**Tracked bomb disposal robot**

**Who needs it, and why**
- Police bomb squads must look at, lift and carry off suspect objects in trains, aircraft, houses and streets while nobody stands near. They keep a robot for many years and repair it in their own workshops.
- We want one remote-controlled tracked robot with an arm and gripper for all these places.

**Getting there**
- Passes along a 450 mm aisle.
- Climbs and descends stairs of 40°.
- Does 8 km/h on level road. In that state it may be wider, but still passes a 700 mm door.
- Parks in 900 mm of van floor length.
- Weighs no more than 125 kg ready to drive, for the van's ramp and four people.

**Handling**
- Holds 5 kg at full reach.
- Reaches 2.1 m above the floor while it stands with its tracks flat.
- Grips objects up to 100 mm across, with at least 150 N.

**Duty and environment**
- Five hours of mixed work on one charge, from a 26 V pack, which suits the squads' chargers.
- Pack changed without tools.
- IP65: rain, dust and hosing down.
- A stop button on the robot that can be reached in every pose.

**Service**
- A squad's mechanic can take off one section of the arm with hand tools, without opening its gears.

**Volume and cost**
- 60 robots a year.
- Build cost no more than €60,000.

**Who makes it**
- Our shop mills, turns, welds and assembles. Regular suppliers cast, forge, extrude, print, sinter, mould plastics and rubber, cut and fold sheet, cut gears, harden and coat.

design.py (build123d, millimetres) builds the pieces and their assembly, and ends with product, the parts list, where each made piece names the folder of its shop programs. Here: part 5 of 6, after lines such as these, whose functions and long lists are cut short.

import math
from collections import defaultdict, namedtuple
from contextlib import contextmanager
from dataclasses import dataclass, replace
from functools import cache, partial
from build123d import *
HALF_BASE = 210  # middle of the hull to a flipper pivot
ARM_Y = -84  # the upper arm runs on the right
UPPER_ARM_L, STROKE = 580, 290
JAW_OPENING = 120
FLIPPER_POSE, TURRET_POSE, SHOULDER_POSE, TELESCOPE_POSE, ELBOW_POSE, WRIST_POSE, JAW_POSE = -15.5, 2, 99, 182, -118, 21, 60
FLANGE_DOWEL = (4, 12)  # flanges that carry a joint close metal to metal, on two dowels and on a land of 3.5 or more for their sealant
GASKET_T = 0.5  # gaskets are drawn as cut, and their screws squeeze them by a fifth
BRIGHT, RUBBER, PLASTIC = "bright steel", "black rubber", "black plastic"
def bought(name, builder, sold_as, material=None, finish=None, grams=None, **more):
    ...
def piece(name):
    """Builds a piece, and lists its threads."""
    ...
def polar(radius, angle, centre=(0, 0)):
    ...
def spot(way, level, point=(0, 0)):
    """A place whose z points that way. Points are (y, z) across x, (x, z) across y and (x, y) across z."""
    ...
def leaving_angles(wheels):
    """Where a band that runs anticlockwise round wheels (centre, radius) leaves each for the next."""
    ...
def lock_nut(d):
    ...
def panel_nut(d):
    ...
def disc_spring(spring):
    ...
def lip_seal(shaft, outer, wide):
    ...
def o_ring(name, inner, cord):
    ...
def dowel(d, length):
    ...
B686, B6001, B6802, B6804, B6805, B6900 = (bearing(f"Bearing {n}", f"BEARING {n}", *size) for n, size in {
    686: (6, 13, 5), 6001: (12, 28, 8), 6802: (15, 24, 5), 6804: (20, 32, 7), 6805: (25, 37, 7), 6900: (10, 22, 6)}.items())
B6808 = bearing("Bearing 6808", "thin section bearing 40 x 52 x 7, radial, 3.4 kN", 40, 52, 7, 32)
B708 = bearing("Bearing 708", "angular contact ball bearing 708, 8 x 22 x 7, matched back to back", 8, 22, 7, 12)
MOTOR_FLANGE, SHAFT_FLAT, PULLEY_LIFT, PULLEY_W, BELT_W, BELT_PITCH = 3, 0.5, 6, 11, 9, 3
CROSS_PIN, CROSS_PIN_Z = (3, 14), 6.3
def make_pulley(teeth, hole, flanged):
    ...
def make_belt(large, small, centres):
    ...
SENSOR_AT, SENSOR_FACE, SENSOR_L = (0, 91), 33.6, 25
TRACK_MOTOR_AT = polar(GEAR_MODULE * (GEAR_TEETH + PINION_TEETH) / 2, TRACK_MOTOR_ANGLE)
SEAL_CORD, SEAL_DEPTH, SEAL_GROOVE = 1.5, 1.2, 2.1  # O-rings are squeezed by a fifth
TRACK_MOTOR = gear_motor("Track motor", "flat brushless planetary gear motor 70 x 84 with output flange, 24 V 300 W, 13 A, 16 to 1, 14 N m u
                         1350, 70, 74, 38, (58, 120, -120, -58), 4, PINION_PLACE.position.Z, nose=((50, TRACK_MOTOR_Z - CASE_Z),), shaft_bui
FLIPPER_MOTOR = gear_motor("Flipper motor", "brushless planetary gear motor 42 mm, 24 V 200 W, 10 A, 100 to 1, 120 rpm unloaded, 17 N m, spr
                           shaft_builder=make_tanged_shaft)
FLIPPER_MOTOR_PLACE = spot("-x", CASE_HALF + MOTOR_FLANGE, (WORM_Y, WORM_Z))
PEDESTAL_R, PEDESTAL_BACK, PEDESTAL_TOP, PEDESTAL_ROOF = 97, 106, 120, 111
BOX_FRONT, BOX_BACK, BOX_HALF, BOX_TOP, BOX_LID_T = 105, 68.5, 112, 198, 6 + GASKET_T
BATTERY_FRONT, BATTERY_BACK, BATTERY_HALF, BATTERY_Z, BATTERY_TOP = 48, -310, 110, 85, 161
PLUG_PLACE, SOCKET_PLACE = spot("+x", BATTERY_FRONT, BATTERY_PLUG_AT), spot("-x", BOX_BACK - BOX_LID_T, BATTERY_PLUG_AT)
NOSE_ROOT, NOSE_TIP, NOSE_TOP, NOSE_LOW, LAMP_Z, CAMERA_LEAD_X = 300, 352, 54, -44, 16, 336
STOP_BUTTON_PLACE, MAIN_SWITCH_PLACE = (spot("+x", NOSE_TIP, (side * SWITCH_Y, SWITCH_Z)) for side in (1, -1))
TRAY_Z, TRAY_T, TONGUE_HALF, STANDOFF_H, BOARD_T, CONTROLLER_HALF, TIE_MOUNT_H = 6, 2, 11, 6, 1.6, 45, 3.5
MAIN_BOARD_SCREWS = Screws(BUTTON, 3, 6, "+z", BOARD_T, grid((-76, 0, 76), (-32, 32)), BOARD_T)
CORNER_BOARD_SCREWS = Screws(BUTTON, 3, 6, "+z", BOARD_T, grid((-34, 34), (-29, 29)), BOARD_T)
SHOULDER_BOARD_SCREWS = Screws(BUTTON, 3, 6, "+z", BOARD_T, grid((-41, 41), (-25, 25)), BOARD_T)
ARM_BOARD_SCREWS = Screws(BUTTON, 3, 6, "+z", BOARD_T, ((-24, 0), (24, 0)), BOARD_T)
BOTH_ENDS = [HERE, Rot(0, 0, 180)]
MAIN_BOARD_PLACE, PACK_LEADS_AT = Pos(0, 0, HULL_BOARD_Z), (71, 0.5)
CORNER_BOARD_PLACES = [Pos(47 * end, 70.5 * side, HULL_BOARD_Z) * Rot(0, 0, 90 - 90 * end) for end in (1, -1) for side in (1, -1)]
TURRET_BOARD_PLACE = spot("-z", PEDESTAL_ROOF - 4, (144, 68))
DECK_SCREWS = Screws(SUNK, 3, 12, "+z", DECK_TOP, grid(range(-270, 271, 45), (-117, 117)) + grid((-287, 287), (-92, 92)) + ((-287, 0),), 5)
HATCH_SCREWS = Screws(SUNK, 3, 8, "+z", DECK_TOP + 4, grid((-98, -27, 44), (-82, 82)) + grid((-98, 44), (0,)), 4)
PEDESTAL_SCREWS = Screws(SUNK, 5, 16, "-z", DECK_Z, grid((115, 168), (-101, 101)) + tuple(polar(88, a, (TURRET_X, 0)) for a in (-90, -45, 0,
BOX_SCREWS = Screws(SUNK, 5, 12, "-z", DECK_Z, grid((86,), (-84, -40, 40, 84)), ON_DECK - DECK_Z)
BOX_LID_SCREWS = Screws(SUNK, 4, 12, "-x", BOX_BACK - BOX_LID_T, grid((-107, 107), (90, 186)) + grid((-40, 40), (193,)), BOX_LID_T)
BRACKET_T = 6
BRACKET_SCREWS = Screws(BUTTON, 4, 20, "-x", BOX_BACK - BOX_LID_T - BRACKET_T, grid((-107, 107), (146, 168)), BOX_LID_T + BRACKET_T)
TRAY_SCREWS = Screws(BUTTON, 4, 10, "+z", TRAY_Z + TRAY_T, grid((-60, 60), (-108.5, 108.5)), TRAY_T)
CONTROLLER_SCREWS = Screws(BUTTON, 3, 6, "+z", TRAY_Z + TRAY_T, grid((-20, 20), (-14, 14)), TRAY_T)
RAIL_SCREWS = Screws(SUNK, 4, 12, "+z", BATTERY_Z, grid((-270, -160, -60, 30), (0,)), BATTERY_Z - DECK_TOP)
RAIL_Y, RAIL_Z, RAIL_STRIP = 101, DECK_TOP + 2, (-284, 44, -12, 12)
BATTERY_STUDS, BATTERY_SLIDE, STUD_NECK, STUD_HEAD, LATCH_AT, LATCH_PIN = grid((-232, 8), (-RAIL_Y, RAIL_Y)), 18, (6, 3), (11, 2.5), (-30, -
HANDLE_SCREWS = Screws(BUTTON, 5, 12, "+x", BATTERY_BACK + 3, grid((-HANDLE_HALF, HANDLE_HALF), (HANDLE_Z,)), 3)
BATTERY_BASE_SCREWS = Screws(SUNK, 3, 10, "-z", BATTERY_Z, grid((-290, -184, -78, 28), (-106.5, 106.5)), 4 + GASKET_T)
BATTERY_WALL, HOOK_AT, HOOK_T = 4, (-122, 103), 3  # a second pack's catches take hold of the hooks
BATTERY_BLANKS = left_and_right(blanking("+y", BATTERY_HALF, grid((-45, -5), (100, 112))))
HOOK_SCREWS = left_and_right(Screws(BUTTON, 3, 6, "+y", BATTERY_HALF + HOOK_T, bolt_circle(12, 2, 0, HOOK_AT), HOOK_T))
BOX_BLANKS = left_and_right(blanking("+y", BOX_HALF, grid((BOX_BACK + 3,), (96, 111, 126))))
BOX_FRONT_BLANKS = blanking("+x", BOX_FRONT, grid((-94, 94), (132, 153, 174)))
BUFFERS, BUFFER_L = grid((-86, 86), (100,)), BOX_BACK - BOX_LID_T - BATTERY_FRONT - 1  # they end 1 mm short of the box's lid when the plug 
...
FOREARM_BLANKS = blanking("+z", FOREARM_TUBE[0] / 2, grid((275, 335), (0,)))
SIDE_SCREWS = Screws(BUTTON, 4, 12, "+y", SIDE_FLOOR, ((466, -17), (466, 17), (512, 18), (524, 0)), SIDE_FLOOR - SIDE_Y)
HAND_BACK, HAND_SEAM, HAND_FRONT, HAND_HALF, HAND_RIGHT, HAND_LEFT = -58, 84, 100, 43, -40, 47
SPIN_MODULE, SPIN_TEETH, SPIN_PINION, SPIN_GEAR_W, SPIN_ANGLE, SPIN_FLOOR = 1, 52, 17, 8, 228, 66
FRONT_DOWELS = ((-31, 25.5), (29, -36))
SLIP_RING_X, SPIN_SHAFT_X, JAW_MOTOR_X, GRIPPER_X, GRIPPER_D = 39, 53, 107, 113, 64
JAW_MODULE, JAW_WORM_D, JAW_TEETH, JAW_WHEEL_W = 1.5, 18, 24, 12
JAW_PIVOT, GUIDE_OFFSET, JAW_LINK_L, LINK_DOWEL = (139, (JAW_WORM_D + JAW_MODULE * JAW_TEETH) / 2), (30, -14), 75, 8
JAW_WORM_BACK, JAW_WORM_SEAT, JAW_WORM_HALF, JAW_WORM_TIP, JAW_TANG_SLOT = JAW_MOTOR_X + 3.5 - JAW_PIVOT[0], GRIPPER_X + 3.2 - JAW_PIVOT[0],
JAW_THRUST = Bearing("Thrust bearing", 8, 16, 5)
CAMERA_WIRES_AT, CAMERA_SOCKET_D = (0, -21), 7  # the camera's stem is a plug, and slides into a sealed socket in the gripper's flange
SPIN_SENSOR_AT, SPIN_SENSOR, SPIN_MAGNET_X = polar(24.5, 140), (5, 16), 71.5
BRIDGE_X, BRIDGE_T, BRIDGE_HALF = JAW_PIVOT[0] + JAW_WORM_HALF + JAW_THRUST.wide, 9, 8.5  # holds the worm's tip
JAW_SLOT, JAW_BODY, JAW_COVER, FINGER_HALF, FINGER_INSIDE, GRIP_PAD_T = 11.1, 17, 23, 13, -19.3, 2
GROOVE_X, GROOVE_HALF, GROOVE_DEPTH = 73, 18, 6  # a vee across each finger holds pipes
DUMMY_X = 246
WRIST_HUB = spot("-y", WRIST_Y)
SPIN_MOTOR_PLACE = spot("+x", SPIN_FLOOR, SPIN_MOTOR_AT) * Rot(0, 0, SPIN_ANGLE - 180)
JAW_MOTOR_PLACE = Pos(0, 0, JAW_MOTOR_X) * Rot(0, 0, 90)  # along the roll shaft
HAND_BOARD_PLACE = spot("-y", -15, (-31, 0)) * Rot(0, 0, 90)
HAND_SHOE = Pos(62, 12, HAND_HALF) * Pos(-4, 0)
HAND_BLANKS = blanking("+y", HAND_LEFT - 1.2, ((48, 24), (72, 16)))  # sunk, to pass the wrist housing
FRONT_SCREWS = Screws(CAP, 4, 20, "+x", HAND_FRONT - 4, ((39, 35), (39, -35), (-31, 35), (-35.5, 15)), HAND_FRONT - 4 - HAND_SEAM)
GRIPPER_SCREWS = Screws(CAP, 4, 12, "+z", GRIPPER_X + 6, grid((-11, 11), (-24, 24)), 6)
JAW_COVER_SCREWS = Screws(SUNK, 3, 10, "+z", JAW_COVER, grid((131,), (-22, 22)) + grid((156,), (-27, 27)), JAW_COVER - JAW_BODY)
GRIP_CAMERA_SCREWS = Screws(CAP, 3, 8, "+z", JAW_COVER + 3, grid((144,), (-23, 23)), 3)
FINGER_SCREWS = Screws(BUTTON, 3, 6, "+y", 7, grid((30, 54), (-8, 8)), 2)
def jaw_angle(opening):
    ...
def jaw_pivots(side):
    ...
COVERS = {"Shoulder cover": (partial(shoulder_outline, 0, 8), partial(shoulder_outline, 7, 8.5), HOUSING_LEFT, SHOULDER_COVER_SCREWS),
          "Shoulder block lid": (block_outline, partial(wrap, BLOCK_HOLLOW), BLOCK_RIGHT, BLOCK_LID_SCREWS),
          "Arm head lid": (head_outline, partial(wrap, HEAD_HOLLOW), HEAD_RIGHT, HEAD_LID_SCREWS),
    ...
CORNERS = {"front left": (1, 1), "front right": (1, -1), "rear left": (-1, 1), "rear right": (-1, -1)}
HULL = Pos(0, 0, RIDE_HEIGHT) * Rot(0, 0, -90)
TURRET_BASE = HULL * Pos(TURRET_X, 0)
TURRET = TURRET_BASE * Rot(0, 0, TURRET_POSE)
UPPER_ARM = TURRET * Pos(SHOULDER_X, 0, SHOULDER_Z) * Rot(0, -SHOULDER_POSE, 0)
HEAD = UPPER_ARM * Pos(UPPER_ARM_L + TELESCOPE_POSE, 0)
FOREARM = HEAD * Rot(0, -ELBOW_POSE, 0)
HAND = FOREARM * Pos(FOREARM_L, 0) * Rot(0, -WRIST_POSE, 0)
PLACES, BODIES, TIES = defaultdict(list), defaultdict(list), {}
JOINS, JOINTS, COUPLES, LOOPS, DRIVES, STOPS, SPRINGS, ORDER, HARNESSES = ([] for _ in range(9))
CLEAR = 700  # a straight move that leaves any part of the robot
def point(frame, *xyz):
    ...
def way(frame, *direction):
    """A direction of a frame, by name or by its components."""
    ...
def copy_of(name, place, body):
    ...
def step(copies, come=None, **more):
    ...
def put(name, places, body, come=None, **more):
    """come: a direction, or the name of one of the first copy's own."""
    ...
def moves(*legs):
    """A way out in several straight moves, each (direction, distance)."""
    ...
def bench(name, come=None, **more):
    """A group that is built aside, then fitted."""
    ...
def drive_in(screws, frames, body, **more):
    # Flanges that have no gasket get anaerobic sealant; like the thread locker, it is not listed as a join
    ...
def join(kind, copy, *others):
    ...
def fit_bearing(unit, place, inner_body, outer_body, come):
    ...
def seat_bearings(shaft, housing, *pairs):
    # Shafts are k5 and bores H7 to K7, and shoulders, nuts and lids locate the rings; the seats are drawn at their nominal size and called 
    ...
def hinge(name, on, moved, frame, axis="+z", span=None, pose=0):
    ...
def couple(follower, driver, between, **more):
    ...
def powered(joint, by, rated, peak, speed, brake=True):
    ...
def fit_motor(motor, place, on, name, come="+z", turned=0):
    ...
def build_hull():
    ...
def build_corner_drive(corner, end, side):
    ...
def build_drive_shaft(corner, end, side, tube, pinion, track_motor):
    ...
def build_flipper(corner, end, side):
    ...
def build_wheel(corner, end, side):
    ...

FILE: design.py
def build_reducer(name, j, at, hub_at, housing, on, moved):
    """Fills a housing with its output, clutch, reducer and input. hub_at is the joint's place as the driven link has turned it."""
    shaft_body, (hub_name, nut_name, ring_name) = f"{name} input", OUTPUTS[j]
    level = lambda z, frame=hub_at: frame * Pos(0, 0, z)
    with bench(f"{name} output", way(at, "+z")):
        hub = put(hub_name, hub_at, moved)
        seat_bearings(hub, housing, fit_bearing(ROLLERS[j.roller], level(-ROLLER_W), moved, on, "-z"))
        put(nut_name, level(-ROLLER_W - 5), moved, "-z")
        linings = [put(f"Clutch lining {j.size}", level(z), moved, come) for z, come in ((WEB_LOW - LINING_T, "-z"), (WEB_HIGH, "+z"))]
        join("glue", hub, *linings)
        with bench(f"{name} clutch shaft", way(at, "-z")):
            put(f"Clutch shaft {j.size}", hub_at, moved)
            put(o_ring(f"Clutch seal {j.size}", j.seal_d, SEAL_CORD), level(CLUTCH_SEAL_Z), moved, "-z")
        put(f"Pressure plate {j.size}", hub_at, moved, "+z")
        put(disc_spring(j.clutch.spring), level(PLATE_HIGH), moved, "+z")
        put(lock_nut(j.clutch.thread), level(PLATE_HIGH + j.clutch.spring.high), moved, "+z")
        put(o_ring(f"Tube seal {j.tube}", j.tube - 0.2, 1), level(HUB_H - 1.2), moved, "+z")
        flexspline = put(f"Flexspline {j.size}", hub_at, moved, "-z")
        drive_in(j.cup_screws, hub_at, moved)
    join("press", put(ring_name, at, on, "+z"), put(lip_seal(j.hub_d, j.hub_d + 6, 3), level(1), on, "+z"))
    drive_in(j.ring_screws, at, on)
    put(f"Circular spline {j.size}", at, on, "-z")
    with bench(shaft_body, way(at, "-z")):
        cap = put(f"Input cap {j.size}", at, on)
        join("snap", cap, put(f"Snap ring {j.bearing.outer}", level(j.input_seats[1] - SNAP_T, at), on, "+z"))
        bearings = [fit_bearing(j.bearing, level(j.input_seats[0]), shaft_body, on, "-z")]
        with bench(f"{name} input shaft", way(at, "+z")):
            shaft = put(f"Input shaft {j.size}", at, shaft_body)
            bearings.append(fit_bearing(j.bearing, level(j.input_seats[1]), shaft_body, on, "-z"))
        join("press", shaft, put(f"Tube bush {j.tube}", level(j.pulley_z - PULLEY_W, at), shaft_body, "-z"))  # steadies the cable tube beside its magnet
        generator = put(f"Wave generator {j.size}", at, shaft_body, "+z")
        join("snap", shaft, *[put(f"Snap ring {j.bearing.bore}", level(z, at), shaft_body, come) for z, come in zip(j.snap_levels, ("-z", "+z"))])
        large = put(pulley(j.teeth, j.bearing.bore), level(j.pulley_z - PULLEY_W, at), shaft_body, "-z")
    drive_in(j.cap_screws, at, on)
    seat_bearings(shaft, cap, *bearings)
    join("glue", shaft, generator, large)
    hinge(shaft_body, on, shaft_body, at)
    housing_turns = any(joint["name"] == name and joint["moves"] == on for joint in JOINTS)
    couple(shaft_body, name, (generator, flexspline), ratio=j.ratio if housing_turns else -j.ratio, unit=True)
    return large


def hook_belt(name, drive, at, place, on):
    """Hangs the endless belt on the motor's flanged pulley."""
    j = drive.joint
    small = put(pulley(drive.teeth, drive.motor.shaft, flanged=True), place * Pos(0, 0, PULLEY_LIFT), f"{name} motor", "+z")
    belt = bought(f"Belt {drive.belt}", partial(make_belt, j.teeth, drive.teeth, centres(drive)), f"timing belt HTD 3M, 9 wide, endless, {drive.belt} long", "rubber CR", RUBBER, drive.belt // 45)
    return small, put(belt, at * Pos(0, 0, j.pulley_z - (PULLEY_W + BELT_W) / 2), on, path=moves((way(at, "+x"), centres(drive)), (way(at, "-z"), CLEAR)))


def build_joint(name, drive, at, hub_at, place, housing, on, moved, rear_screws=None):
    """The belt slides onto the large pulley, which has no flanges, and is tensioned by drawing the motor back in its slots.
    rear_screws: of a motor that faces the housing, and so comes with its pulley and belt on."""
    j, large = drive.joint, build_reducer(name, drive.joint, at, hub_at, housing, on, moved)
    if rear_screws:
        with bench(f"{name} belt", way(at, "-z")):
            motor = fit_motor(drive.motor, place, on, f"{name} motor")
            small, belt = hook_belt(name, drive, at, place, on)
        drive_in(rear_screws, place, on)
    else:
        motor = fit_motor(drive.motor, place, on, f"{name} motor")
        drive_in(drive.motor.screws, place, on)
        with bench(f"{name} belt", way(at, "-z")):
            small, belt = hook_belt(name, drive, at, place, on)
    put(f"Angle reader {j.size}", at, on, "-z")
    drive_in(j.reader_screws, at, on)
    join("glue", motor[1], small)
    couple(f"{name} motor", f"{name} input", (small, large), belt=belt)
    return motor


def pulley(teeth, hole, flanged=False):
    sold_as = f"timing pulley HTD 3M, {teeth} teeth, for 9 wide, {'with' if flanged else 'without'} flanges, bore {hole} with flat"
    return bought(f"Pulley {teeth}", partial(make_pulley, teeth, hole, flanged), sold_as, "aluminium", "aluminium", round(teeth ** 2 / 60))


def close_joint(j, hub_at, link, moved):
    """Screws the driven link to the hub, and bonds the cable tube into it. With the magnet ring unclipped, the link comes off again."""
    drive_in(j.hub_screws, hub_at, moved)
    tube = put(f"Cable tube {j.size}", hub_at * Pos(0, 0, j.tube_end), moved, "+z")
    join("glue", link, tube)
    join("clamp", tube, put(f"Magnet ring {j.tube}", hub_at * Pos(0, 0, j.tube_end), moved, "-z"))


def stick_mounts(host, frame, body, opening, **places):
    for name, place in places.items():
        mount = put("Tie mount", frame * place, body, path=moves((way(frame * place, "+z"), 2), (way(frame, opening), CLEAR)))
        join("glue", host, mount)
        TIES[name] = {"tie": mount, "at": point(frame * place, 0, 0, TIE_MOUNT_H + 3), "along": way(frame * place, "+x")}


def fit_through_wall(name, place, body, d, wall):
    put(name, place, body, "+z")
    put_panel_nut(d, place * spot("-z", -wall), body)


def put_panel_nut(d, place, body):
    put(panel_nut(d), place, body, "+z", travel=30)


def fit_dowels(host, frame, level, points, body):
    join("press", host, *put(dowel(*FLANGE_DOWEL), [frame * spot("+x", level - FLANGE_DOWEL[1] / 2, p) for p in points], body, "+z"))


def fit_board(name, place, body, screws=ARM_BOARD_SCREWS):
    put(name, place, body, "+z")
    drive_in(screws, place, body)


def build_electronics():
    with bench("tray", way(HULL, "+z")):
        join("press", put("Tray", HULL, "hull"), *put("Standoff", [HULL * p for p in standoff_places()], "hull", "-z"))
        for k, end in enumerate(BOTH_ENDS, 1):
            stick_mounts("Tray-1", HULL * end * Pos(0, 5, TRAY_Z + TRAY_T), "hull", "+z", **{f"root {k}": Pos(125, 0), f"axle {k}": Pos(HALF_BASE, 0), f"tip {k}": Pos(264, 0)})
        stick_mounts("Tray-1", HULL, "hull", "+z", arm=Pos(168, -5, TRAY_Z + TRAY_T), link=Pos(110, -5, TRAY_Z + TRAY_T))
        put("Controller", HULL, "hull", "-z")
        drive_in(CONTROLLER_SCREWS, HULL, "hull")
        fit_board("Main board", HULL * MAIN_BOARD_PLACE, "hull", MAIN_BOARD_SCREWS)
        for place in CORNER_BOARD_PLACES:
            fit_board("Corner board", HULL * place, "hull", CORNER_BOARD_SCREWS)
    drive_in(TRAY_SCREWS, HULL, "hull")


def build_deck():
    put("Deck gasket", HULL, "hull", "+z")
    with bench("deck", way(HULL, "+z")):
        stick_mounts(put("Pedestal", HULL, "hull"), HULL, "hull", "-z", pedestal=spot("-z", PEDESTAL_ROOF, (205, 66)))
        flange = put("Turret flange", TURRET_BASE, "hull", "+z")
        drive_in(FLANGE_SCREWS, TURRET_BASE * Rot(0, 0, 22.5), "hull")
        drive_in(FLANGE_BLANKS, TURRET_BASE, "hull")
        hinge("turret", "hull", "turret", TURRET * TURRET_JOINT, span=(-205, 205), pose=TURRET_POSE)
        powered("turret", build_joint("turret", TURRET_DRIVE, TURRET_BASE * TURRET_JOINT, TURRET * TURRET_JOINT, HULL * TURRET_MOTOR_PLACE, flange, "hull", "turret"), 100, 145, 30)
        close_joint(SIZE_25_WIDE, TURRET * TURRET_JOINT, put("Turret neck", TURRET, "turret", "+z"), "turret")
        fit_board("Arm board", HULL * TURRET_BOARD_PLACE, "hull")
        put("Pedestal gasket", HULL, "hull", "-z")
        put("Deck", HULL, "hull", "-z")
        drive_in(PEDESTAL_SCREWS, HULL, "hull")
        put("Box foot gasket", HULL, "hull", "+z")
        put("Power box", HULL, "hull", "+z")
        for screws in (BOX_SCREWS, *BOX_BLANKS, BOX_FRONT_BLANKS, PEDESTAL_BLANKS):
            drive_in(screws, HULL, "hull")
    drive_in(DECK_SCREWS, HULL, "hull")


def close_hull():
    from_behind = moves((way(HULL, "-x"), 15), (way(HULL, "+z"), CLEAR))
    put("Power box gasket", HULL, "hull", path=from_behind)
    with bench("box lid", path=from_behind):
        put("Power box lid", HULL, "hull")
        fit_through_wall("Battery socket", HULL * SOCKET_PLACE, "hull", 24, BOX_LID_T - GASKET_T)
    drive_in(BOX_LID_SCREWS, HULL, "hull")
    put("Magazine bracket", [HULL * Pos(BOX_BACK - BOX_LID_T - BRACKET_T / 2, 0) * side for side in BOTH_ENDS], "hull", "-x")
    drive_in(BRACKET_SCREWS, HULL, "hull")
    put("Hatch gasket", HULL, "hull", "+z")
    put("Hatch", HULL, "hull", "+z")
    drive_in(HATCH_SCREWS, HULL, "hull")
    rails = [HULL * Pos(0, side * RAIL_Y) for side in (1, -1)]
    put("Rail gasket", rails, "hull", "+z")
    for name, place in zip(("Battery rail", "Latch rail"), rails):
        put(name, place, "hull", "+z")
    drive_in(RAIL_SCREWS, rails, "hull")
    with bench("battery", path=moves((way(HULL, "-x"), BATTERY_SLIDE), (way(HULL, "+z"), CLEAR))):
        put("Battery case", HULL, "hull")
        for side in BOTH_ENDS:
            put("Battery hook", HULL * Pos(HOOK_AT[0], 0, HOOK_AT[1]) * side, "hull", "+y")
        for screws in BATTERY_BLANKS + HOOK_SCREWS:
            drive_in(screws, HULL, "hull")
        put("Battery buffer", [HULL * spot("+x", BATTERY_FRONT, p) for p in BUFFERS], "hull", "+z")
        put("Battery handle", HULL, "hull", "-x")
        drive_in(HANDLE_SCREWS, HULL, "hull", travel=30)
        fit_through_wall("Battery plug", HULL * PLUG_PLACE, "hull", 24, 5)
        put("Battery gasket", HULL, "hull", "-z")
        join("glue", put("Battery module", HULL, "hull", "-z"), put("Battery base", HULL, "hull", "-z"))  # double-sided tape
        drive_in(BATTERY_BASE_SCREWS, HULL, "hull")
        put("Battery stud", [HULL * Pos(*stud, BATTERY_Z) for stud in BATTERY_STUDS], "hull", "-z")
    put("Battery latch", HULL * Pos(*LATCH_AT, BATTERY_Z), "hull", "+z")


def build_shoulder():
    with bench("shoulder", way(TURRET, "+z")):
        housing = put("Shoulder housing", TURRET, "turret")
        stick_mounts(housing, TURRET, "turret", "+y", neck=spot("+z", HOUSING_LOW + 8, (-34, 8)), shoulder=spot("-x", -8, (18, 277)), roof=spot("-z", HOUSING_TOP - 7, (-50, 54)),
                     sill=spot("+z", HOUSING_LOW + 7, (0, 48)), brow=PORT_PLACE * Pos(0, 42, -BARREL_R) * Rot(0, -56, 0) * spot("-z", BARREL_R - 7.3))
        hinge("shoulder", "turret", "upper arm", UPPER_ARM * SHOULDER_HUB, span=(-20, 180), pose=SHOULDER_POSE)
        powered("shoulder", build_joint("shoulder", SHOULDER_DRIVE, TURRET * SHOULDER_JOINT, UPPER_ARM * SHOULDER_HUB, TURRET * SHOULDER_MOTOR_PLACE, housing, "turret", "upper arm"), 260, 340, 20)
        fit_board("Shoulder board", TURRET * SHOULDER_BOARD_PLACE, "turret", SHOULDER_BOARD_SCREWS)
        put("Radio", TURRET, "turret", "+y")
        drive_in(RADIO_SCREWS, TURRET, "turret")
        drive_in(HOUSING_BLANKS, TURRET, "turret")
        join("glue", housing, put("Shoulder fender", TURRET, "turret", "-y"))
        put("Aerial", TURRET, "turret", "-x")
        put_panel_nut(12, TURRET * spot("+x", HOUSING_BACK + 7, AERIAL_PORT), "turret")
        for name, place, screws in (("GPS aerial", GPS_PLACE, GPS_SCREWS), ("Accessory port", PORT_PLACE, PORT_SCREWS), ("Camera shoe", SHOULDER_SHOE, SHOE_SCREWS)):
            put(name, TURRET * place, "turret", "+z")
            drive_in(screws, TURRET * place, "turret")
        close_joint(SIZE_32, UPPER_ARM * SHOULDER_HUB, put("Shoulder block", UPPER_ARM, "upper arm", "-y"), "upper arm")
        stick_mounts("Shoulder block-1", UPPER_ARM, "upper arm", "-y", block=Rot(0, 90 - leaving_angles(BLOCK_HOLLOW)[2], 0) * spot("-z", BLOCK_HOLLOW[0][1], (16, -94)),
                     heel=Rot(0, -90, 0) * spot("-z", BLOCK_HOLLOW[0][1] - 0.4, (0, -102)))
    drive_in(NECK_SCREWS, [TURRET * turned for turned in NECK_SCREW_TURNS], "turret")


def build_telescope():
    screw_axis, along = UPPER_ARM * spot("+x", 0, SCREW_AT), way(UPPER_ARM, "+x")
    nut_x = NUT_X + TELESCOPE_POSE
    JOINTS.append({"name": "telescope", "type": "slide", "on": "upper arm", "moves": "arm head", "at": point(HEAD, OUTER_START, ARM_Y, 0), "axis": along, "range": [-TELESCOPE_POSE, STROKE - TELESCOPE_POSE]})
    with bench("telescope drive", along):
        foot = put("Arm foot", UPPER_ARM, "upper arm")
        bearings = [fit_bearing(B708, screw_axis * Pos(0, 0, SPIGOT_TOP - k * B708.wide), "ball screw", "upper arm", "+z") for k in (2, 1)]
        put("Thrust plate", UPPER_ARM, "upper arm", "+x")
        drive_in(THRUST_SCREWS, UPPER_ARM, "upper arm")
        screw, nut = copy_of("Ball screw", screw_axis, "ball screw"), copy_of("Ball nut", screw_axis * Pos(0, 0, nut_x), "arm head")
        step((screw, nut), along)
        put(lock_nut(B708.bore), screw_axis * Pos(0, 0, BALL_LOCK), "ball screw", "-z")
        coupling = put("Coupling", screw_axis, "ball screw", "-z")
        motor = fit_motor(TELESCOPE_MOTOR, UPPER_ARM * TELESCOPE_MOTOR_PLACE, "upper arm", "ball screw", "-z")
        drive_in(TELESCOPE_MOTOR_SCREWS, UPPER_ARM * TELESCOPE_MOTOR_PLACE, "upper arm")
        put("Push tube", screw_axis * Pos(0, 0, nut_x + NUT_L), "arm head", "+z")
        join("glue", foot, put("Foot gland", UPPER_ARM * spot("+x", SPIGOT_TOP, COIL_AT), "upper arm", "+z"))
        put("Coiled cable", screw_axis * Pos(0, 0, COIL_START), "upper arm", "+z")
        join("glue", put("Cable carrier", UPPER_ARM * Pos(nut_x, 0), "arm head", "+x"), nut,
             put("Head gland", UPPER_ARM * spot("-x", nut_x, COIL_AT), "arm head", way(UPPER_ARM, 0, -1, 1)))
        put("Inner tube", UPPER_ARM * ARM_AXIS, "upper arm", "+x")
        drive_in(INNER_TUBE_SCREWS, [UPPER_ARM * side for side in ARM_SIDES[1::2]], "upper arm")
    put("Foot washer", FOOT_SCREWS.places(UPPER_ARM, FOOT_WASHER[2]), "upper arm", "+z")
    drive_in(FOOT_SCREWS, UPPER_ARM, "upper arm")
    wiper = put("Wiper", HEAD * ARM_AXIS, "arm head", "+x")
    for side in ARM_SIDES:
        put("Inner pad", UPPER_ARM * side * Pos(INNER_PAD_X, 0), "upper arm", "+z")
        drive_in(INNER_PAD_SCREWS, UPPER_ARM * side * Pos(INNER_PAD_X, 0), "upper arm")
    join("glue", put("Outer tube", HEAD * ARM_AXIS, "arm head", "+x"), wiper)
    for k, side in enumerate(ARM_SIDES, 1):
        place = HEAD * side * Pos(OUTER_PAD_X, 0)
        with bench(f"outer pad {k}", path=moves((way(place, "-x"), PAD_L + 15), (way(place, "+z"), CLEAR))):
            join("press", put("Outer pad", place, "arm head"), *put("Pad insert", OUTER_PAD_SCREWS.places(place, OUTER_PAD_SCREWS.grip), "arm head", "+z"))  # knurled, and melted in
        guarded = side is ARM_SIDES[3]
        if guarded:
            put("Tube guard", place, "arm head", "+z")
        drive_in(GUARD_SCREWS if guarded else OUTER_PAD_SCREWS, place, "arm head")
    put("Arm head", HEAD, "arm head", along)
    drive_in(HEAD_SCREWS, [HEAD * side for side in ARM_SIDES[::2]], "arm head")
    put(lock_nut(20), HEAD * spot("+x", HEAD_FLOOR, SCREW_AT), "arm head", path=moves((along, 10), (way(HEAD, "-y"), CLEAR)))
    seat_bearings(screw, foot, *bearings)
    join("clamp", coupling, screw, motor[1])
    couple("ball screw", "telescope", (screw, nut), ratio=-360 / BALL_LEAD, unit=True)
    powered("telescope", motor, 900, 1300, 40)


def build_forearm():
    elbow_hub, roll_hub, wrist_hub = HEAD * spot("-y", ELBOW_RIGHT), FOREARM * ROLL_JOINT, HAND * WRIST_HUB
    hinge("elbow", "arm head", "elbow block", elbow_hub, span=(-170, 100), pose=ELBOW_POSE)
    hinge("roll", "elbow block", "forearm", roll_hub, span=(-180, 180))
    hinge("wrist", "forearm", "wrist block", wrist_hub, span=(-110, 110), pose=WRIST_POSE)
    with bench("elbow", way(FOREARM, "+y")):
        block = put("Elbow block", FOREARM, "elbow block")
        powered("elbow", build_joint("elbow", ELBOW_DRIVE, FOREARM * ELBOW_JOINT, elbow_hub, FOREARM * ELBOW_MOTOR_PLACE, block, "elbow block", "arm head"), 120, 145, 25)
        COUPLES[-2]["ratio"] *= -1  # here the housing turns about the hub
        fit_board("Arm board", FOREARM * ELBOW_BOARD_PLACE, "elbow block")
        stick_mounts(block, FOREARM, "elbow block", "+y", elbow=spot("+z", 6.5 - ELBOW_R, (30, 35.5)), roll=spot("-x", ELBOW_FRONT - 9, (35.5, -2)))
        put("Camera shoe", FOREARM * ELBOW_SHOE, "elbow block", "+z")
        drive_in(SHOE_SCREWS, FOREARM * ELBOW_SHOE, "elbow block")
        fit_dowels(block, FOREARM, ELBOW_FRONT, ROLL_NECK_DOWELS, "elbow block")
        with bench("roll", way(FOREARM, "+x")):
            neck = put("Roll neck", FOREARM, "elbow block")
            powered("roll", build_joint("roll", ROLL_DRIVE, roll_hub, roll_hub, FOREARM * ROLL_MOTOR_PLACE, neck, "elbow block", "forearm", ROLL_MOTOR_SCREWS), 27, 40, 45)
            close_joint(SIZE_17, roll_hub, put("Forearm collar", FOREARM, "forearm", "+x"), "forearm")
        drive_in(ROLL_NECK_SCREWS, FOREARM, "elbow block")
    close_joint(SIZE_25, elbow_hub, "Arm head-1", "arm head")
    put("Forearm tube", FOREARM, "forearm", "+x")
    drive_in(FOREARM_BLANKS, FOREARM, "forearm")
    drive_in(FOREARM_SCREWS, [FOREARM * row for row in FOREARM_SCREW_ROWS[0]], "forearm", travel=200)
    with bench("wrist", way(FOREARM, "+x")):
        end = put("Forearm end", FOREARM, "forearm")
        fit_board("Arm board", FOREARM * WRIST_BOARD_PLACE, "forearm")
        stick_mounts(end, FOREARM, "forearm", "-y", forearm=spot("-z", WRIST_R - 4, (440, -16)), end=spot("+z", 4 - WRIST_R, (476, -22)))
        housing = put("Wrist housing", FOREARM, "forearm", "+y")
        stick_mounts(housing, FOREARM, "forearm", "+y", wrist=spot("+z", 5.5 - WRIST_R, (585, 76)))
        drive_in(SIDE_SCREWS, FOREARM, "forearm")
        powered("wrist", build_joint("wrist", WRIST_DRIVE, FOREARM * WRIST_JOINT, wrist_hub, FOREARM * WRIST_MOTOR_PLACE, housing, "forearm", "wrist block"), 27, 50, 40)
        close_joint(SIZE_17, wrist_hub, put("Wrist block", HAND, "wrist block", "-y"), "wrist block")
    drive_in(FOREARM_SCREWS, [FOREARM * row for row in FOREARM_SCREW_ROWS[1]], "forearm", travel=200)

def build_hand():
    axis = HAND * spot("+x", 0)
    level = lambda x: axis * Pos(0, 0, x)
    gear_x = HAND_SEAM - SPIN_GEAR_W - 1
    hinge("spin", "wrist block", "gripper", level(HAND_FRONT))
    fit_board("Hand board", HAND * HAND_BOARD_PLACE, "wrist block")
    stick_mounts("Wrist block-1", HAND, "wrist block", "-y", **{"hand tie": spot("-z", HAND_HALF - 7, (4, -30))})
    put("Camera shoe", HAND * HAND_SHOE, "wrist block", "+z")
    drive_in(SHOE_SCREWS, HAND * HAND_SHOE, "wrist block")
    drive_in(HAND_BLANKS, HAND, "wrist block")
    motor_place = HAND * SPIN_MOTOR_PLACE
    with bench("spin drive", way(axis, "+z")):
        spin_motor = fit_motor(SPIN_MOTOR, motor_place, "wrist block", "spin motor")
        pinion = put("Spin pinion", motor_place, "spin motor", "+z")
        join("press", put(dowel(*CROSS_PIN), motor_place * spot("+x", -CROSS_PIN[1] / 2, (0, CROSS_PIN_Z)), "spin motor", "+z"), pinion, spin_motor[1])
    drive_in(SPIN_MOTOR.screws, motor_place, "wrist block")
    fit_dowels("Wrist block-1", HAND, HAND_SEAM, FRONT_DOWELS, "wrist block")
    join("glue", "Wrist block-1", put("Spin angle sensor", HAND * spot("-x", SPIN_MAGNET_X - 0.5, SPIN_SENSOR_AT), "wrist block", "-z"))
    stator, rotor = copy_of("Slip ring stator", level(SLIP_RING_X), "wrist block"), copy_of("Slip ring rotor", axis, "gripper")
    step((stator, rotor), way(axis, "+z"))
    with bench("gripper roll", way(axis, "+z")):
        front = put("Wrist front", HAND, "wrist block")
        bearings = [fit_bearing(B6808, level(HAND_FRONT - B6808.wide), "gripper", "wrist block", "+z")]
        join("press", front, put(lip_seal(44, 52, 3), level(HAND_FRONT + 1), "wrist block", "+z"))
        shaft = put("Spin shaft", axis, "gripper", "+z")
        bearings.append(fit_bearing(B6808, level(HAND_SEAM), "gripper", "wrist block", "-z"))
        gear = put("Spin gear", level(gear_x) * Rot(0, 0, SPIN_ANGLE + 180 / SPIN_TEETH), "gripper", "-z")
        join("glue", shaft, put("Spin magnet ring", level(SPIN_MAGNET_X), "gripper", "-z"))
    drive_in(FRONT_SCREWS, HAND, "wrist block")
    seat_bearings(shaft, front, *bearings)
    join("press", shaft, gear)
    join("glue", "Wrist block-1", stator)
    couple("spin motor", "spin", (pinion, gear), ratio=-SPIN_TEETH / SPIN_PINION)
    powered("spin", spin_motor, 9, 15, 90)


def build_gripper():
    axis, opened = HAND * spot("+x", 0), jaw_angle(JAW_POSE)
    level = lambda x: axis * Pos(0, 0, x)
    worm_turn = -JAW_TEETH * opened - 90
    motor = fit_motor(JAW_MOTOR, axis * JAW_MOTOR_PLACE, "gripper", "jaw worm", turned=worm_turn - 90)
    drive_in(JAW_MOTOR.screws, axis * JAW_MOTOR_PLACE, "gripper")
    with bench("gripper", way(axis, "+z")):
        body = put("Gripper body", HAND, "gripper")
        join("glue", body, put("Camera socket", HAND * spot("+x", GRIPPER_X, CAMERA_WIRES_AT), "gripper", "-z"))
        nose = fit_bearing(B686, level(JAW_PIVOT[0] + JAW_WORM_TIP - B686.wide), "jaw worm", "gripper", "-z")
        step((copy_of("Thrust bearing shaft washer", level(BRIDGE_X - JAW_THRUST.wide), "jaw worm"), copy_of("Thrust bearing housing washer", level(BRIDGE_X) * Rot(180, 0, 0), "gripper")), way(axis, "-z"))
        worm = put("Jaw worm", level(JAW_PIVOT[0]) * Rot(0, 0, worm_turn), "jaw worm", "-z")
        join("press", body, put(lip_seal(13, B6900.outer, 2.5), level(GRIPPER_X + 3.5), "gripper", "-z"))
        seat_bearings(worm, body, nose, fit_bearing(B6900, level(GRIPPER_X - 2.8), "jaw worm", "gripper", "-z"))
    drive_in(GRIPPER_SCREWS, axis, "gripper")
    wheels = []
    for name, side in (("left", 1), ("right", -1)):
        link, guide, finger = f"{name} jaw link", f"{name} guide link", f"{name} finger"
        flip, outward = Rot(90 - 90 * side, 0, 0), way(HAND, 0, side, 0)
        link_at, guide_at = (HAND * Pos(*pivot) * Rot(0, 0, side * opened) for pivot in jaw_pivots(side))
        finger_at = HAND * Pos(*polar(JAW_LINK_L, side * opened, jaw_pivots(side)[0])) * flip
        with bench(link, outward):
            bar = put("Drive link", link_at, link)
            wheels.append(put("Jaw worm wheel", link_at * Rot(0, 0, 90 / JAW_TEETH), link, way(link_at, "-x")))
            join("press", put(dowel(4, 20), link_at * Pos(LINK_DOWEL, 0, -10), link, "+z"), bar, wheels[-1])
        join("press", body, put(dowel(6, 32), link_at * Pos(0, 0, -16), "gripper", "+z"))
        put("Guide link", guide_at, guide, "+x")
        join("press", body, put(dowel(4, 32), guide_at * Pos(0, 0, -16), "gripper", "+z"))
        with bench(finger, way(link_at, "+x")):
            jaw = put("Finger", finger_at, finger)
            join("glue", jaw, put("Grip pad", finger_at, finger, "-y"))
            flanks = [Pos(GROOVE_X, FINGER_INSIDE + GROOVE_DEPTH) * Rot(0, turned, 0) * Rot(0, 0, -math.degrees(math.atan(GROOVE_DEPTH / GROOVE_HALF))) for turned in (0, 180)]
            join("glue", jaw, *put("Groove pad", [finger_at * flank for flank in flanks], finger, way(finger_at, "-y")))
            put("Finger plate", finger_at, finger, "+y")
            drive_in(FINGER_SCREWS, finger_at, finger)
        join("press", bar, put(dowel(4, 20), link_at * Pos(JAW_LINK_L, 0, -10), link, "+z"))
        join("press", jaw, put(dowel(4, 24), guide_at * Pos(JAW_LINK_L, 0, -12), finger, "+z"))
        hinge("jaws" if side > 0 else link, "gripper", link, link_at * flip, span=(jaw_angle(0), jaw_angle(JAW_OPENING)), pose=opened)
        hinge(guide, "gripper", guide, guide_at * flip)
        hinge(finger, link, finger, finger_at)
        LOOPS.append({"between": [guide, finger], "at": point(guide_at, JAW_LINK_L, 0, 0), "axis": way(HAND, "+z")})
    upper, lower = (HAND * flip for flip in FOUR_SIDES[::2])
    put("Gripper cover", upper, "gripper", "+z")
    with bench("gripper camera", way(HAND, "+x")):
        put("Gripper cover", lower, "gripper")
        put("Gripper camera", lower, "gripper", "+z")
        drive_in(GRIP_CAMERA_SCREWS, lower, "gripper")
    drive_in(JAW_COVER_SCREWS, [upper, lower], "gripper")
    couple("jaw worm", "jaws", (worm, wheels[0]), ratio=-JAW_TEETH)
    couple("right jaw link", "jaw worm", (wheels[1], worm), ratio=-1 / JAW_TEETH)
    powered("jaws", motor, 30, 40, 11, brake=False)  # its current sets the grip; behind the worm, the drag of the 150 to 1 gear holds it


def close_arm():
    links = ((TURRET, "turret"), (UPPER_ARM, "upper arm"), (HEAD, "arm head"), (FOREARM, "elbow block"), (FOREARM, "forearm"), (FOREARM, "forearm"), (HAND, "wrist block"))
    for (name, (*_, screws)), (frame, body) in zip(COVERS.items(), links):
        put(f"{name} gasket", frame, body, screws.way)
        if name == "Shoulder cover":
            with bench("shoulder cover", way(frame, screws.way)):
                put(name, frame, body)
                fit_through_wall("Vent", frame * VENT_PLACE, body, 12, 3)
        else:
            put(name, frame, body, screws.way)
        drive_in(screws, frame, body)
    drive_in(BLOCK_LID_BLANKS, UPPER_ARM, "upper arm")
    drive_in(ELBOW_BLANK, FOREARM, "elbow block")


def build_robot():
    build_hull()
    corner_drives = {corner: build_corner_drive(corner, *signs) for corner, signs in CORNERS.items()}
    for corner, signs in CORNERS.items():
        build_drive_shaft(corner, *signs, *corner_drives[corner])
    build_electronics()
    build_deck()
    close_hull()
    for corner, signs in CORNERS.items():
        build_flipper(corner, *signs)
        build_wheel(corner, *signs)
    build_shoulder()
    build_telescope()
    build_forearm()
    build_hand()
    build_gripper()
    close_arm()
    put("Practice dummy", HAND * Pos(DUMMY_X, 0), "dummy", "+x")
    JOINTS.append({"name": "dummy", "type": "slide", "on": "gripper", "moves": "dummy", "at": point(HAND, DUMMY_X, 0, 0), "axis": way(HAND, "+x"), "range": [0, 120], "loose": True})


def placed(name):
    return [place * piece(name) for place in PLACES[name]]


# ======================================================================================================
# Wiring
# ======================================================================================================
# Pins of the plugs. +24M feeds the drives, +24B the brakes, +24L the logic, cameras and radio; * is a board's channel.
# Each line of two-wire Ethernet is a screened 100 ohm pair between two ports: *NET a drive camera and the controller, LINK the controller and the radio, NET the radio and the gripper camera.
# LINK and NET touch no board. NET has three plug pairs of its own, where the arm parts, and the slip ring.
PACK_AMPS, PHASES = 60, ("*U", "*V", "*W")
BUS_PINS = ("+24M", "+24M", "+24L", "CANH", "GND", "GND", "+24B", "CANL")
FEED_PINS = ("+24M", "+24M", "+24M", "+24L", "CANH", "GND", "GND", "GND", "+24B", "CANL")
POWER_PINS = ("+24L", "GND")
DATA_PINS = (*POWER_PINS, "CANH", "CANL")
LINK_PINS, NET_PINS, PORT_PINS = ((f"{line}_P", f"{line}_N", f"{line}_SCREEN") for line in ("LINK", "NET", "PORT"))
CONTROLLER_PINS = (*DATA_PINS, *[f"{channel}_{pin}" for channel in "AB" for pin in NET_PINS])
CORNER_PINS = ("*U", "*BRAKE", "*V", "+3V3", "CLOCK", "*W", "*U", "GND", "*V", "GND", "*ROTOR", "*W")
MOTOR_PINS = ("+3V3", "GND", "CLOCK", "*ROTOR", *PHASES, "*BRAKE")
JAW_PINS = MOTOR_PINS[:-1]
SENSOR_PINS = ("+3V3", "GND", "CLOCK", "*ANGLE")
CAMERA_PINS, LAMP_PINS = (*POWER_PINS, *["*" + pin for pin in NET_PINS]), ("+24L", "*LAMP")
PACK_PINS, SWITCH_PINS = ("GND", "PACK"), ("KEY", "+24L")
TAIL_STOP_PINS, NOSE_STOP_PINS = ("+24L", "LOOP"), ("LOOP", "STOP")  # the main board joins the two buttons in series


def nets(pins, channel=""):
    return ["GND" if pin.endswith("SCREEN") else pin.replace("*", channel + "_") for pin in pins]


def fused(pins, socket, rails=("+24M", "+24B", "+24L")):
    """The nets of a socket that has fuses of its own."""
    return [f"{pin}_{socket}" if pin in rails else pin for pin in pins]


WIRE_COLOURS = {"+24M": "red", "+24B": "violet", "+24L": "orange", "+3V3": "pink", "GND": "black", "CANH": "yellow", "CANL": "brown", "P": "white", "N": "blue", "SCREEN": "grey", "PACK": "red", "KEY": "red", "LOOP": "brown", "STOP": "violet",
                "*U": "brown", "*V": "blue", "*W": "yellow", "*BRAKE": "violet", "CLOCK": "white", "*ROTOR": "grey", "*ANGLE": "grey", "*LAMP": "violet"}
PAIRS = {"CAN": {"kind": "2x0.08 twisted pair robot cable, thin-wall FEP", "d": 1.4}, "video": {"kind": "2x0.05 screened twisted pair robot cable, 100 ohm, thin-wall FEP", "d": 1.5}}
SMALL_AMPS = {"+24B": 1.2, "+24L": 0.5, "GND": 0.5, "*BRAKE": 0.2, "*LAMP": 0.15}
Heavy = namedtuple("Heavy", "pins size amps")  # the wires of a plug that carry a drive's current
Core = namedtuple("Core", "pin net start end size colour amps")


def wires(a, b, pins, channel="", heavy=None, socket=None, first=1, size="AWG26 PTFE"):
    """Pin to pin from end a to end b. socket: the nets at a, where fuses give them other names."""
    rows = []
    for k, (pin, net, start) in enumerate(zip(pins, nets(pins, channel), nets(socket or pins, channel)), 1):
        gauge, amps = heavy[1:] if heavy and pin in heavy.pins else (size, SMALL_AMPS.get(pin, 0.05))
        rows.append(Core(pin, net if start == net else f"{start}>{net}", (a, first + k - 1), (b, k), gauge, WIRE_COLOURS[pin.split("_")[-1]], amps))
    return rows


def bus_wires(a, b, amps, gauge, pins=BUS_PINS, socket=None, kind="flex"):
    return wires(a, b, pins, heavy=Heavy(("+24M", "GND"), f"AWG{gauge} {kind}", round(amps / pins.count("+24M"), 1)), socket=socket, size=f"AWG{24 if gauge < 20 else 26} {kind}")


def motor_wires(a, b, channel, amps, gauge, pins=MOTOR_PINS, kind="PTFE", **more):
    return wires(a, b, pins, channel, Heavy(PHASES, f"AWG{gauge} {kind}", amps / pins.count("*U")), size=f"AWG{max(gauge, 26)} {kind}", **more)


def plug(board, ref):
    return {"board": board, "ref": ref, "keyed": f"sleeve marked {ref}"}


def lead(on, place, by="lead", pitch=0.5):
    """Wires that leave a unit along the place's z."""
    return {"on": on, "by": by, "at": point(place), "out": way(place, "+z"), "row": way(place, "+x"), "pitch": pitch}


def lugs(on, place, pitch=4):
    """Wires that are soldered to a unit on the bench, before its housing is fitted."""
    return {**lead(on, place, "solder", pitch), "after": on}


def threaded(end):
    return {**end, "fitted_in_place": True}


def through(frame, *points):
    return [point(frame, *p) for p in points]


def loose(*stops):
    """A run through a joint: fine-stranded wires and thin pairs lie side by side without a cover, so that each twists by itself.
    They are tied down untwisted with the joint in the middle of its range."""
    return {"via": list(stops)}


def harness(name, after, ends, runs, wires=(), cover="twisted", cables=()):
    runs = [run if isinstance(run, dict) else {"via": run, **({"cover": cover} if cover else {})} for run in runs]
    holds = {stop: TIES[stop] for run in runs for stop in run["via"] if isinstance(stop, str) and stop not in ends}
    singles, pairs = [], defaultdict(list)
    for pin, net, (a, a_pin), (b, b_pin), size, colour, amps in wires:
        if pin.startswith("CAN") or pin.endswith(("_P", "_N", "_SCREEN")):
            pairs["CAN" if pin.startswith("CAN") else "video", pin.rpartition("_")[0], a, b].append([net, str(a_pin), str(b_pin), colour, amps])
        else:
            singles.append([net, f"{a}.{a_pin}", f"{b}.{b_pin}", f"{size} {colour}", amps])
    cables = [*cables, *[{**PAIRS[kind], "from": a, "to": b, "cores": cores} for (kind, _, a, b), cores in pairs.items()]]
    HARNESSES.append({"name": name, "after": after, "ends": ends, "holds": holds, "runs": runs, "wires": singles, "cables": cables})


def cable(name, after, a, b, run, wires=(), **more):
    """A harness without branches."""
    harness(name, after, {"a": a, "b": b}, [["a", *run, "b"]], wires, **more)


def wire_hull():
    main, pack = partial(plug, "Main board-1"), wires("a", "b", PACK_PINS, heavy=Heavy(PACK_PINS, "AWG8 silicone", PACK_AMPS))
    cable("Pack", "Battery module-1", lead("Battery module-1", HULL * spot("+x", BATTERY_FRONT - 50, (0, 130)), pitch=10), lead("Battery plug-1", HULL * PLUG_PLACE * spot("-z", -9), "screw", 10),
          [40], pack, cover=None)
    cable("Supply", "@box lid", {"board": "Main board-1", "ref": "J1", "after": "@tray"}, lead("Battery socket-1", HULL * SOCKET_PLACE * spot("-z", -12), "screw", 10),
          [140, *through(HULL, (86, 0, 78), (94, 0, 108))], pack, cover=None)
    cable("Controller", "@tray", main("J11"), lead("Controller-1", HULL * spot("-x", -CONTROLLER_HALF, (-16, -8)), "JST GH 10"),
          [100, *through(HULL, (-76, -15, 33), (-89, -14, 10), (-80, -14, -7))], wires("a", "b", CONTROLLER_PINS, socket=fused(CONTROLLER_PINS, "J11")))
    for k, (corner, (end, side)) in enumerate(CORNERS.items(), 1):
        board, name, socket = partial(plug, f"Corner board-{k}"), corner.capitalize(), f"J{k + 1}"
        at = lambda place: HULL * mapped(corner_frame(end, side), place)
        via = lambda *points: through(HULL, *[(end * x, side * y, z) for x, y, z in points])
        cable(f"{name} feed", "@tray", main(socket), board("J1"), [100 if end == side else 65, *via((34, 50 + 12 * end * side, 60))], bus_wires("a", "b", 23, 16, FEED_PINS, fused(FEED_PINS, socket), "PTFE"))
        cable(f"{name} track", "@tray", board("J2"), lead(f"Track motor case-{k}", at(Pos(*TRACK_MOTOR_AT, 100) * Rot(0, 0, 35) * spot("+x", TRACK_MOTOR.d / 2 - 0.5))),
              [60, *via((84, 86, 62))], motor_wires("a", "b", "A", 13, 18, CORNER_PINS))
        cable(f"{name} flipper", "@tray", threaded(board("J3")), lead(f"Flipper motor case-{k}", at(FLIPPER_MOTOR_PLACE * spot("-z", -FLIPPER_MOTOR.length))),
              [260, *via((8, 72 + 8 * end, -12), (2, 72 + 11 * end, 8), (1, 72 + 16 * end, 42), (8, 72 + 9 * end, 55))], motor_wires("a", "b", "B", 10, 20, CORNER_PINS))
        cable(f"{name} angle", "@tray", board("J4"), lead(f"Flipper angle sensor-{k}", at(spot("+y", SENSOR_FACE + SENSOR_L, SENSOR_AT))),
              [160 if end == side else 135, *via((80, 72 - 22 * end * side, 62), (128, 100, 67)), f"{corner} wall", 70], wires("a", "b", SENSOR_PINS, "B"))
    for k, (name, end) in enumerate(zip(("Nose", "Tail"), BOTH_ENDS), 1):
        frame, channel, socket = HULL * end, "AB"[k - 1], f"J{8 + k}"
        ends = {"a": threaded(main(socket)), "camera": lead(f"Drive camera-{k}", frame * spot("-z", NOSE_TOP, (CAMERA_LEAD_X, 0))),
                "lamp": lugs(f"Drive lamp-{k}", frame * spot("-x", NOSE_TIP - 14, (0, LAMP_Z)))}
        runs = [["a", 85, *through(frame, (88, 12 * (k == 1) + 4, 40)), f"root {k}", 86, f"axle {k}", 55, f"tip {k}", 95, *through(frame, (318, 0, 32)), "camera"], [f"tip {k}", 80, "lamp"]]
        rows = wires("a", "camera", CAMERA_PINS, channel, socket=fused(CAMERA_PINS, socket)) + wires("a", "lamp", LAMP_PINS, channel, socket=fused(LAMP_PINS, socket), first=len(CAMERA_PINS) + 1)
        switch = lambda copy, place: lugs(copy, frame * place * spot("-z", -32))
        if name == "Tail":
            ends |= {"b": threaded(main("J8")), "main": switch("Main switch-1", MAIN_SWITCH_PLACE)}
            runs += [["b", 95, *through(frame, (86, -14, 46)), f"root {k}"], [f"tip {k}", 85, *through(frame, (292, -6, 20)), "main"]]
            rows += wires("b", "main", SWITCH_PINS, heavy=Heavy(SWITCH_PINS, "AWG22 PTFE", 2.3)) + wires("b", "stop", TAIL_STOP_PINS, socket=fused(TAIL_STOP_PINS, "J8"), first=3)
        else:
            rows += wires("a", "stop", NOSE_STOP_PINS, first=len(CAMERA_PINS + LAMP_PINS) + 1)
        ends["stop"] = switch(f"Stop button-{k}", STOP_BUTTON_PLACE)
        runs.append([f"tip {k}", 80, *through(frame, (292, 10, 20)), "stop"])
        harness(name, "@tray", ends, runs, rows)


def reader_lead(copy, j, at, side=1):
    return lead(copy, at * spot("+y" if side > 0 else "-y", 4 * side, (0.5 - j.reader_r, j.pulley_z - 4)) * Rot(0, 0, 90))


def radio_port(line, z):
    return threaded({**lead("Radio-1", TURRET * spot("+y", HOUSING_RIGHT + 40, (-76, z)), "JST SH 3"), "keyed": f"sleeve marked {line}"})


def plug_pair(on, by, place, before, beyond):
    """The two halves of an inline pair: the end before it and the end beyond, whose wires leave along the place's z."""
    return {**lead(on, place * Rot(180, 0, 0), by), "mates": beyond}, {**lead(on, place, by), "mates": before}


def flange_lead(copy, place, r, angle):
    return lead(copy, place * Rot(0, 0, angle - 90) * Pos(0, r, MOTOR_FLANGE))


def wire_turret():
    main, turret, shoulder = (partial(plug, board) for board in ("Main board-1", "Arm board-1", "Shoulder board-1"))
    radio = lambda x, z, by: lead("Radio-1", TURRET * spot("+y", HOUSING_RIGHT + 40, (x, z)), by)
    coax = [{"kind": "coax", "d": 1.8, "from": "a", "to": "b", "amps": 0.1}]
    cable("Turret feed", "@deck", main("J7"), turret("J1"), [135, *through(HULL, (55, 22, 58), (84, 46, 66), (110, 54, 68))],
          bus_wires("a", "b", 3.8, 24, socket=fused(BUS_PINS, "J7"), kind="PTFE"))
    cable("Turret motor", "Arm board-1", turret("J4"), lead("Turret motor case-1", HULL * TURRET_MOTOR_PLACE * Rot(0, 0, -50) * spot("+x", TURRET_DRIVE.motor.d / 2, (0, -4))),
          [90, *through(HULL, (168, 76, 78), (182, 50, 82))], motor_wires("a", "b", "B", 3.8, 22))
    cable("Turret angle", "Arm board-1", turret("J6"), reader_lead("Angle reader 25-1", SIZE_25, TURRET_BASE * TURRET_JOINT, -1),
          [80, *through(HULL, (160, 68, 86)), "pedestal", 110, *through(HULL, (252, 44, 82))], wires("a", "b", SENSOR_PINS, "B"))
    TIES["arm"]["after"] = TIES["link"]["after"] = "@tray"
    link = lead("Controller-1", HULL * spot("+x", CONTROLLER_HALF, (-20, -8)), "JST SH 3")
    harness("Turret bus", "@shoulder", {"a": {**main("J6"), "after": "@tray"}, "b": threaded(shoulder("J1")), "controller": {**link, "after": "Controller-1"}, "radio": radio_port("LINK", 303)},
            [["a", 145, *through(HULL, (72, -18, 52), (105, -8, 28)), "arm"], ["controller", 80, *through(HULL, (80, -20, -3), (90, -15, 7), (97, -8, 14)), "link", 59, "arm"],
             loose("arm", 300, *through(TURRET_BASE, (-8, 0, 28), (0, 0, 64), (0, 0, 174)), *through(TURRET, (-1, 2, 218)), "neck"),
             ["neck", 70, *through(TURRET, (-72, 10, 238)), "b"], ["neck", 120, *through(TURRET, (-62, 26, 250), (-72, 26, 290)), "radio"]],
            bus_wires("a", "b", 18, 18, FEED_PINS, fused(FEED_PINS, "J6")) + wires("controller", "radio", LINK_PINS))
    cable("Shoulder motor", "Shoulder board-1", shoulder("J3"), flange_lead("Shoulder motor case-1", TURRET * SHOULDER_MOTOR_PLACE, 19, 190),
          [140, *through(TURRET, (-92, 15, 272), (-80, 40, 310), (-62, 54, 335))], motor_wires("a", "b", "A", 6.5, 18))
    cable("Shoulder angle", "Shoulder board-1", shoulder("J5"), reader_lead("Angle reader 32-1", SIZE_32, TURRET * SHOULDER_JOINT),
          [120, *through(TURRET, (-50, 22, 250)), "sill", 95, *through(TURRET, (50, 45, 240))], wires("a", "b", SENSOR_PINS, "A"))
    cable("Radio", "Radio-1", shoulder("J7"), radio(-98, 303, "JST GH 4"), [85, *through(TURRET, (-98, 12, 288))], wires("a", "b", DATA_PINS, socket=fused(DATA_PINS, "J7")))
    cable("Aerial", "Aerial-1", radio(-99, 320, "SMA"), lead("Aerial-1", TURRET * spot("+x", HOUSING_BACK + 11, AERIAL_PORT)), [115, *through(TURRET, (-94, 44, 300), (-88, 50, 264))], cover=None, cables=coax)
    cable("GPS", "GPS aerial-1", threaded(radio(-99, 338, "SMA")), lead("GPS aerial-1", TURRET * GPS_PLACE * GPS_LEAD * Rot(180, 0, 0)),
          [90, *through(TURRET, (-88, 42, 358)), "roof", 90, *through(TURRET, (-22, 60, 354), (-3, 52, 346))], cover=None, cables=coax)
    harness("Accessory port", "Accessory port-1", {"a": threaded(shoulder("J6")), "radio": radio_port("PORT", 335), "port": lead("Accessory port-1", TURRET * PORT_PLACE * PORT_LEAD * Rot(180, 0, 0))},
            [["a", 200, *through(TURRET, (-50, 30, 292), (-30, 66, 318)), "brow"], ["radio", 190, *through(TURRET, (-70, 52, 335), (-15, 68, 332)), "brow"], ["brow", 80, *through(TURRET, (90, 46, 322)), "port"]],
            wires("a", "port", POWER_PINS, socket=fused(POWER_PINS, "J6")) + wires("port", "radio", PORT_PINS, first=3))
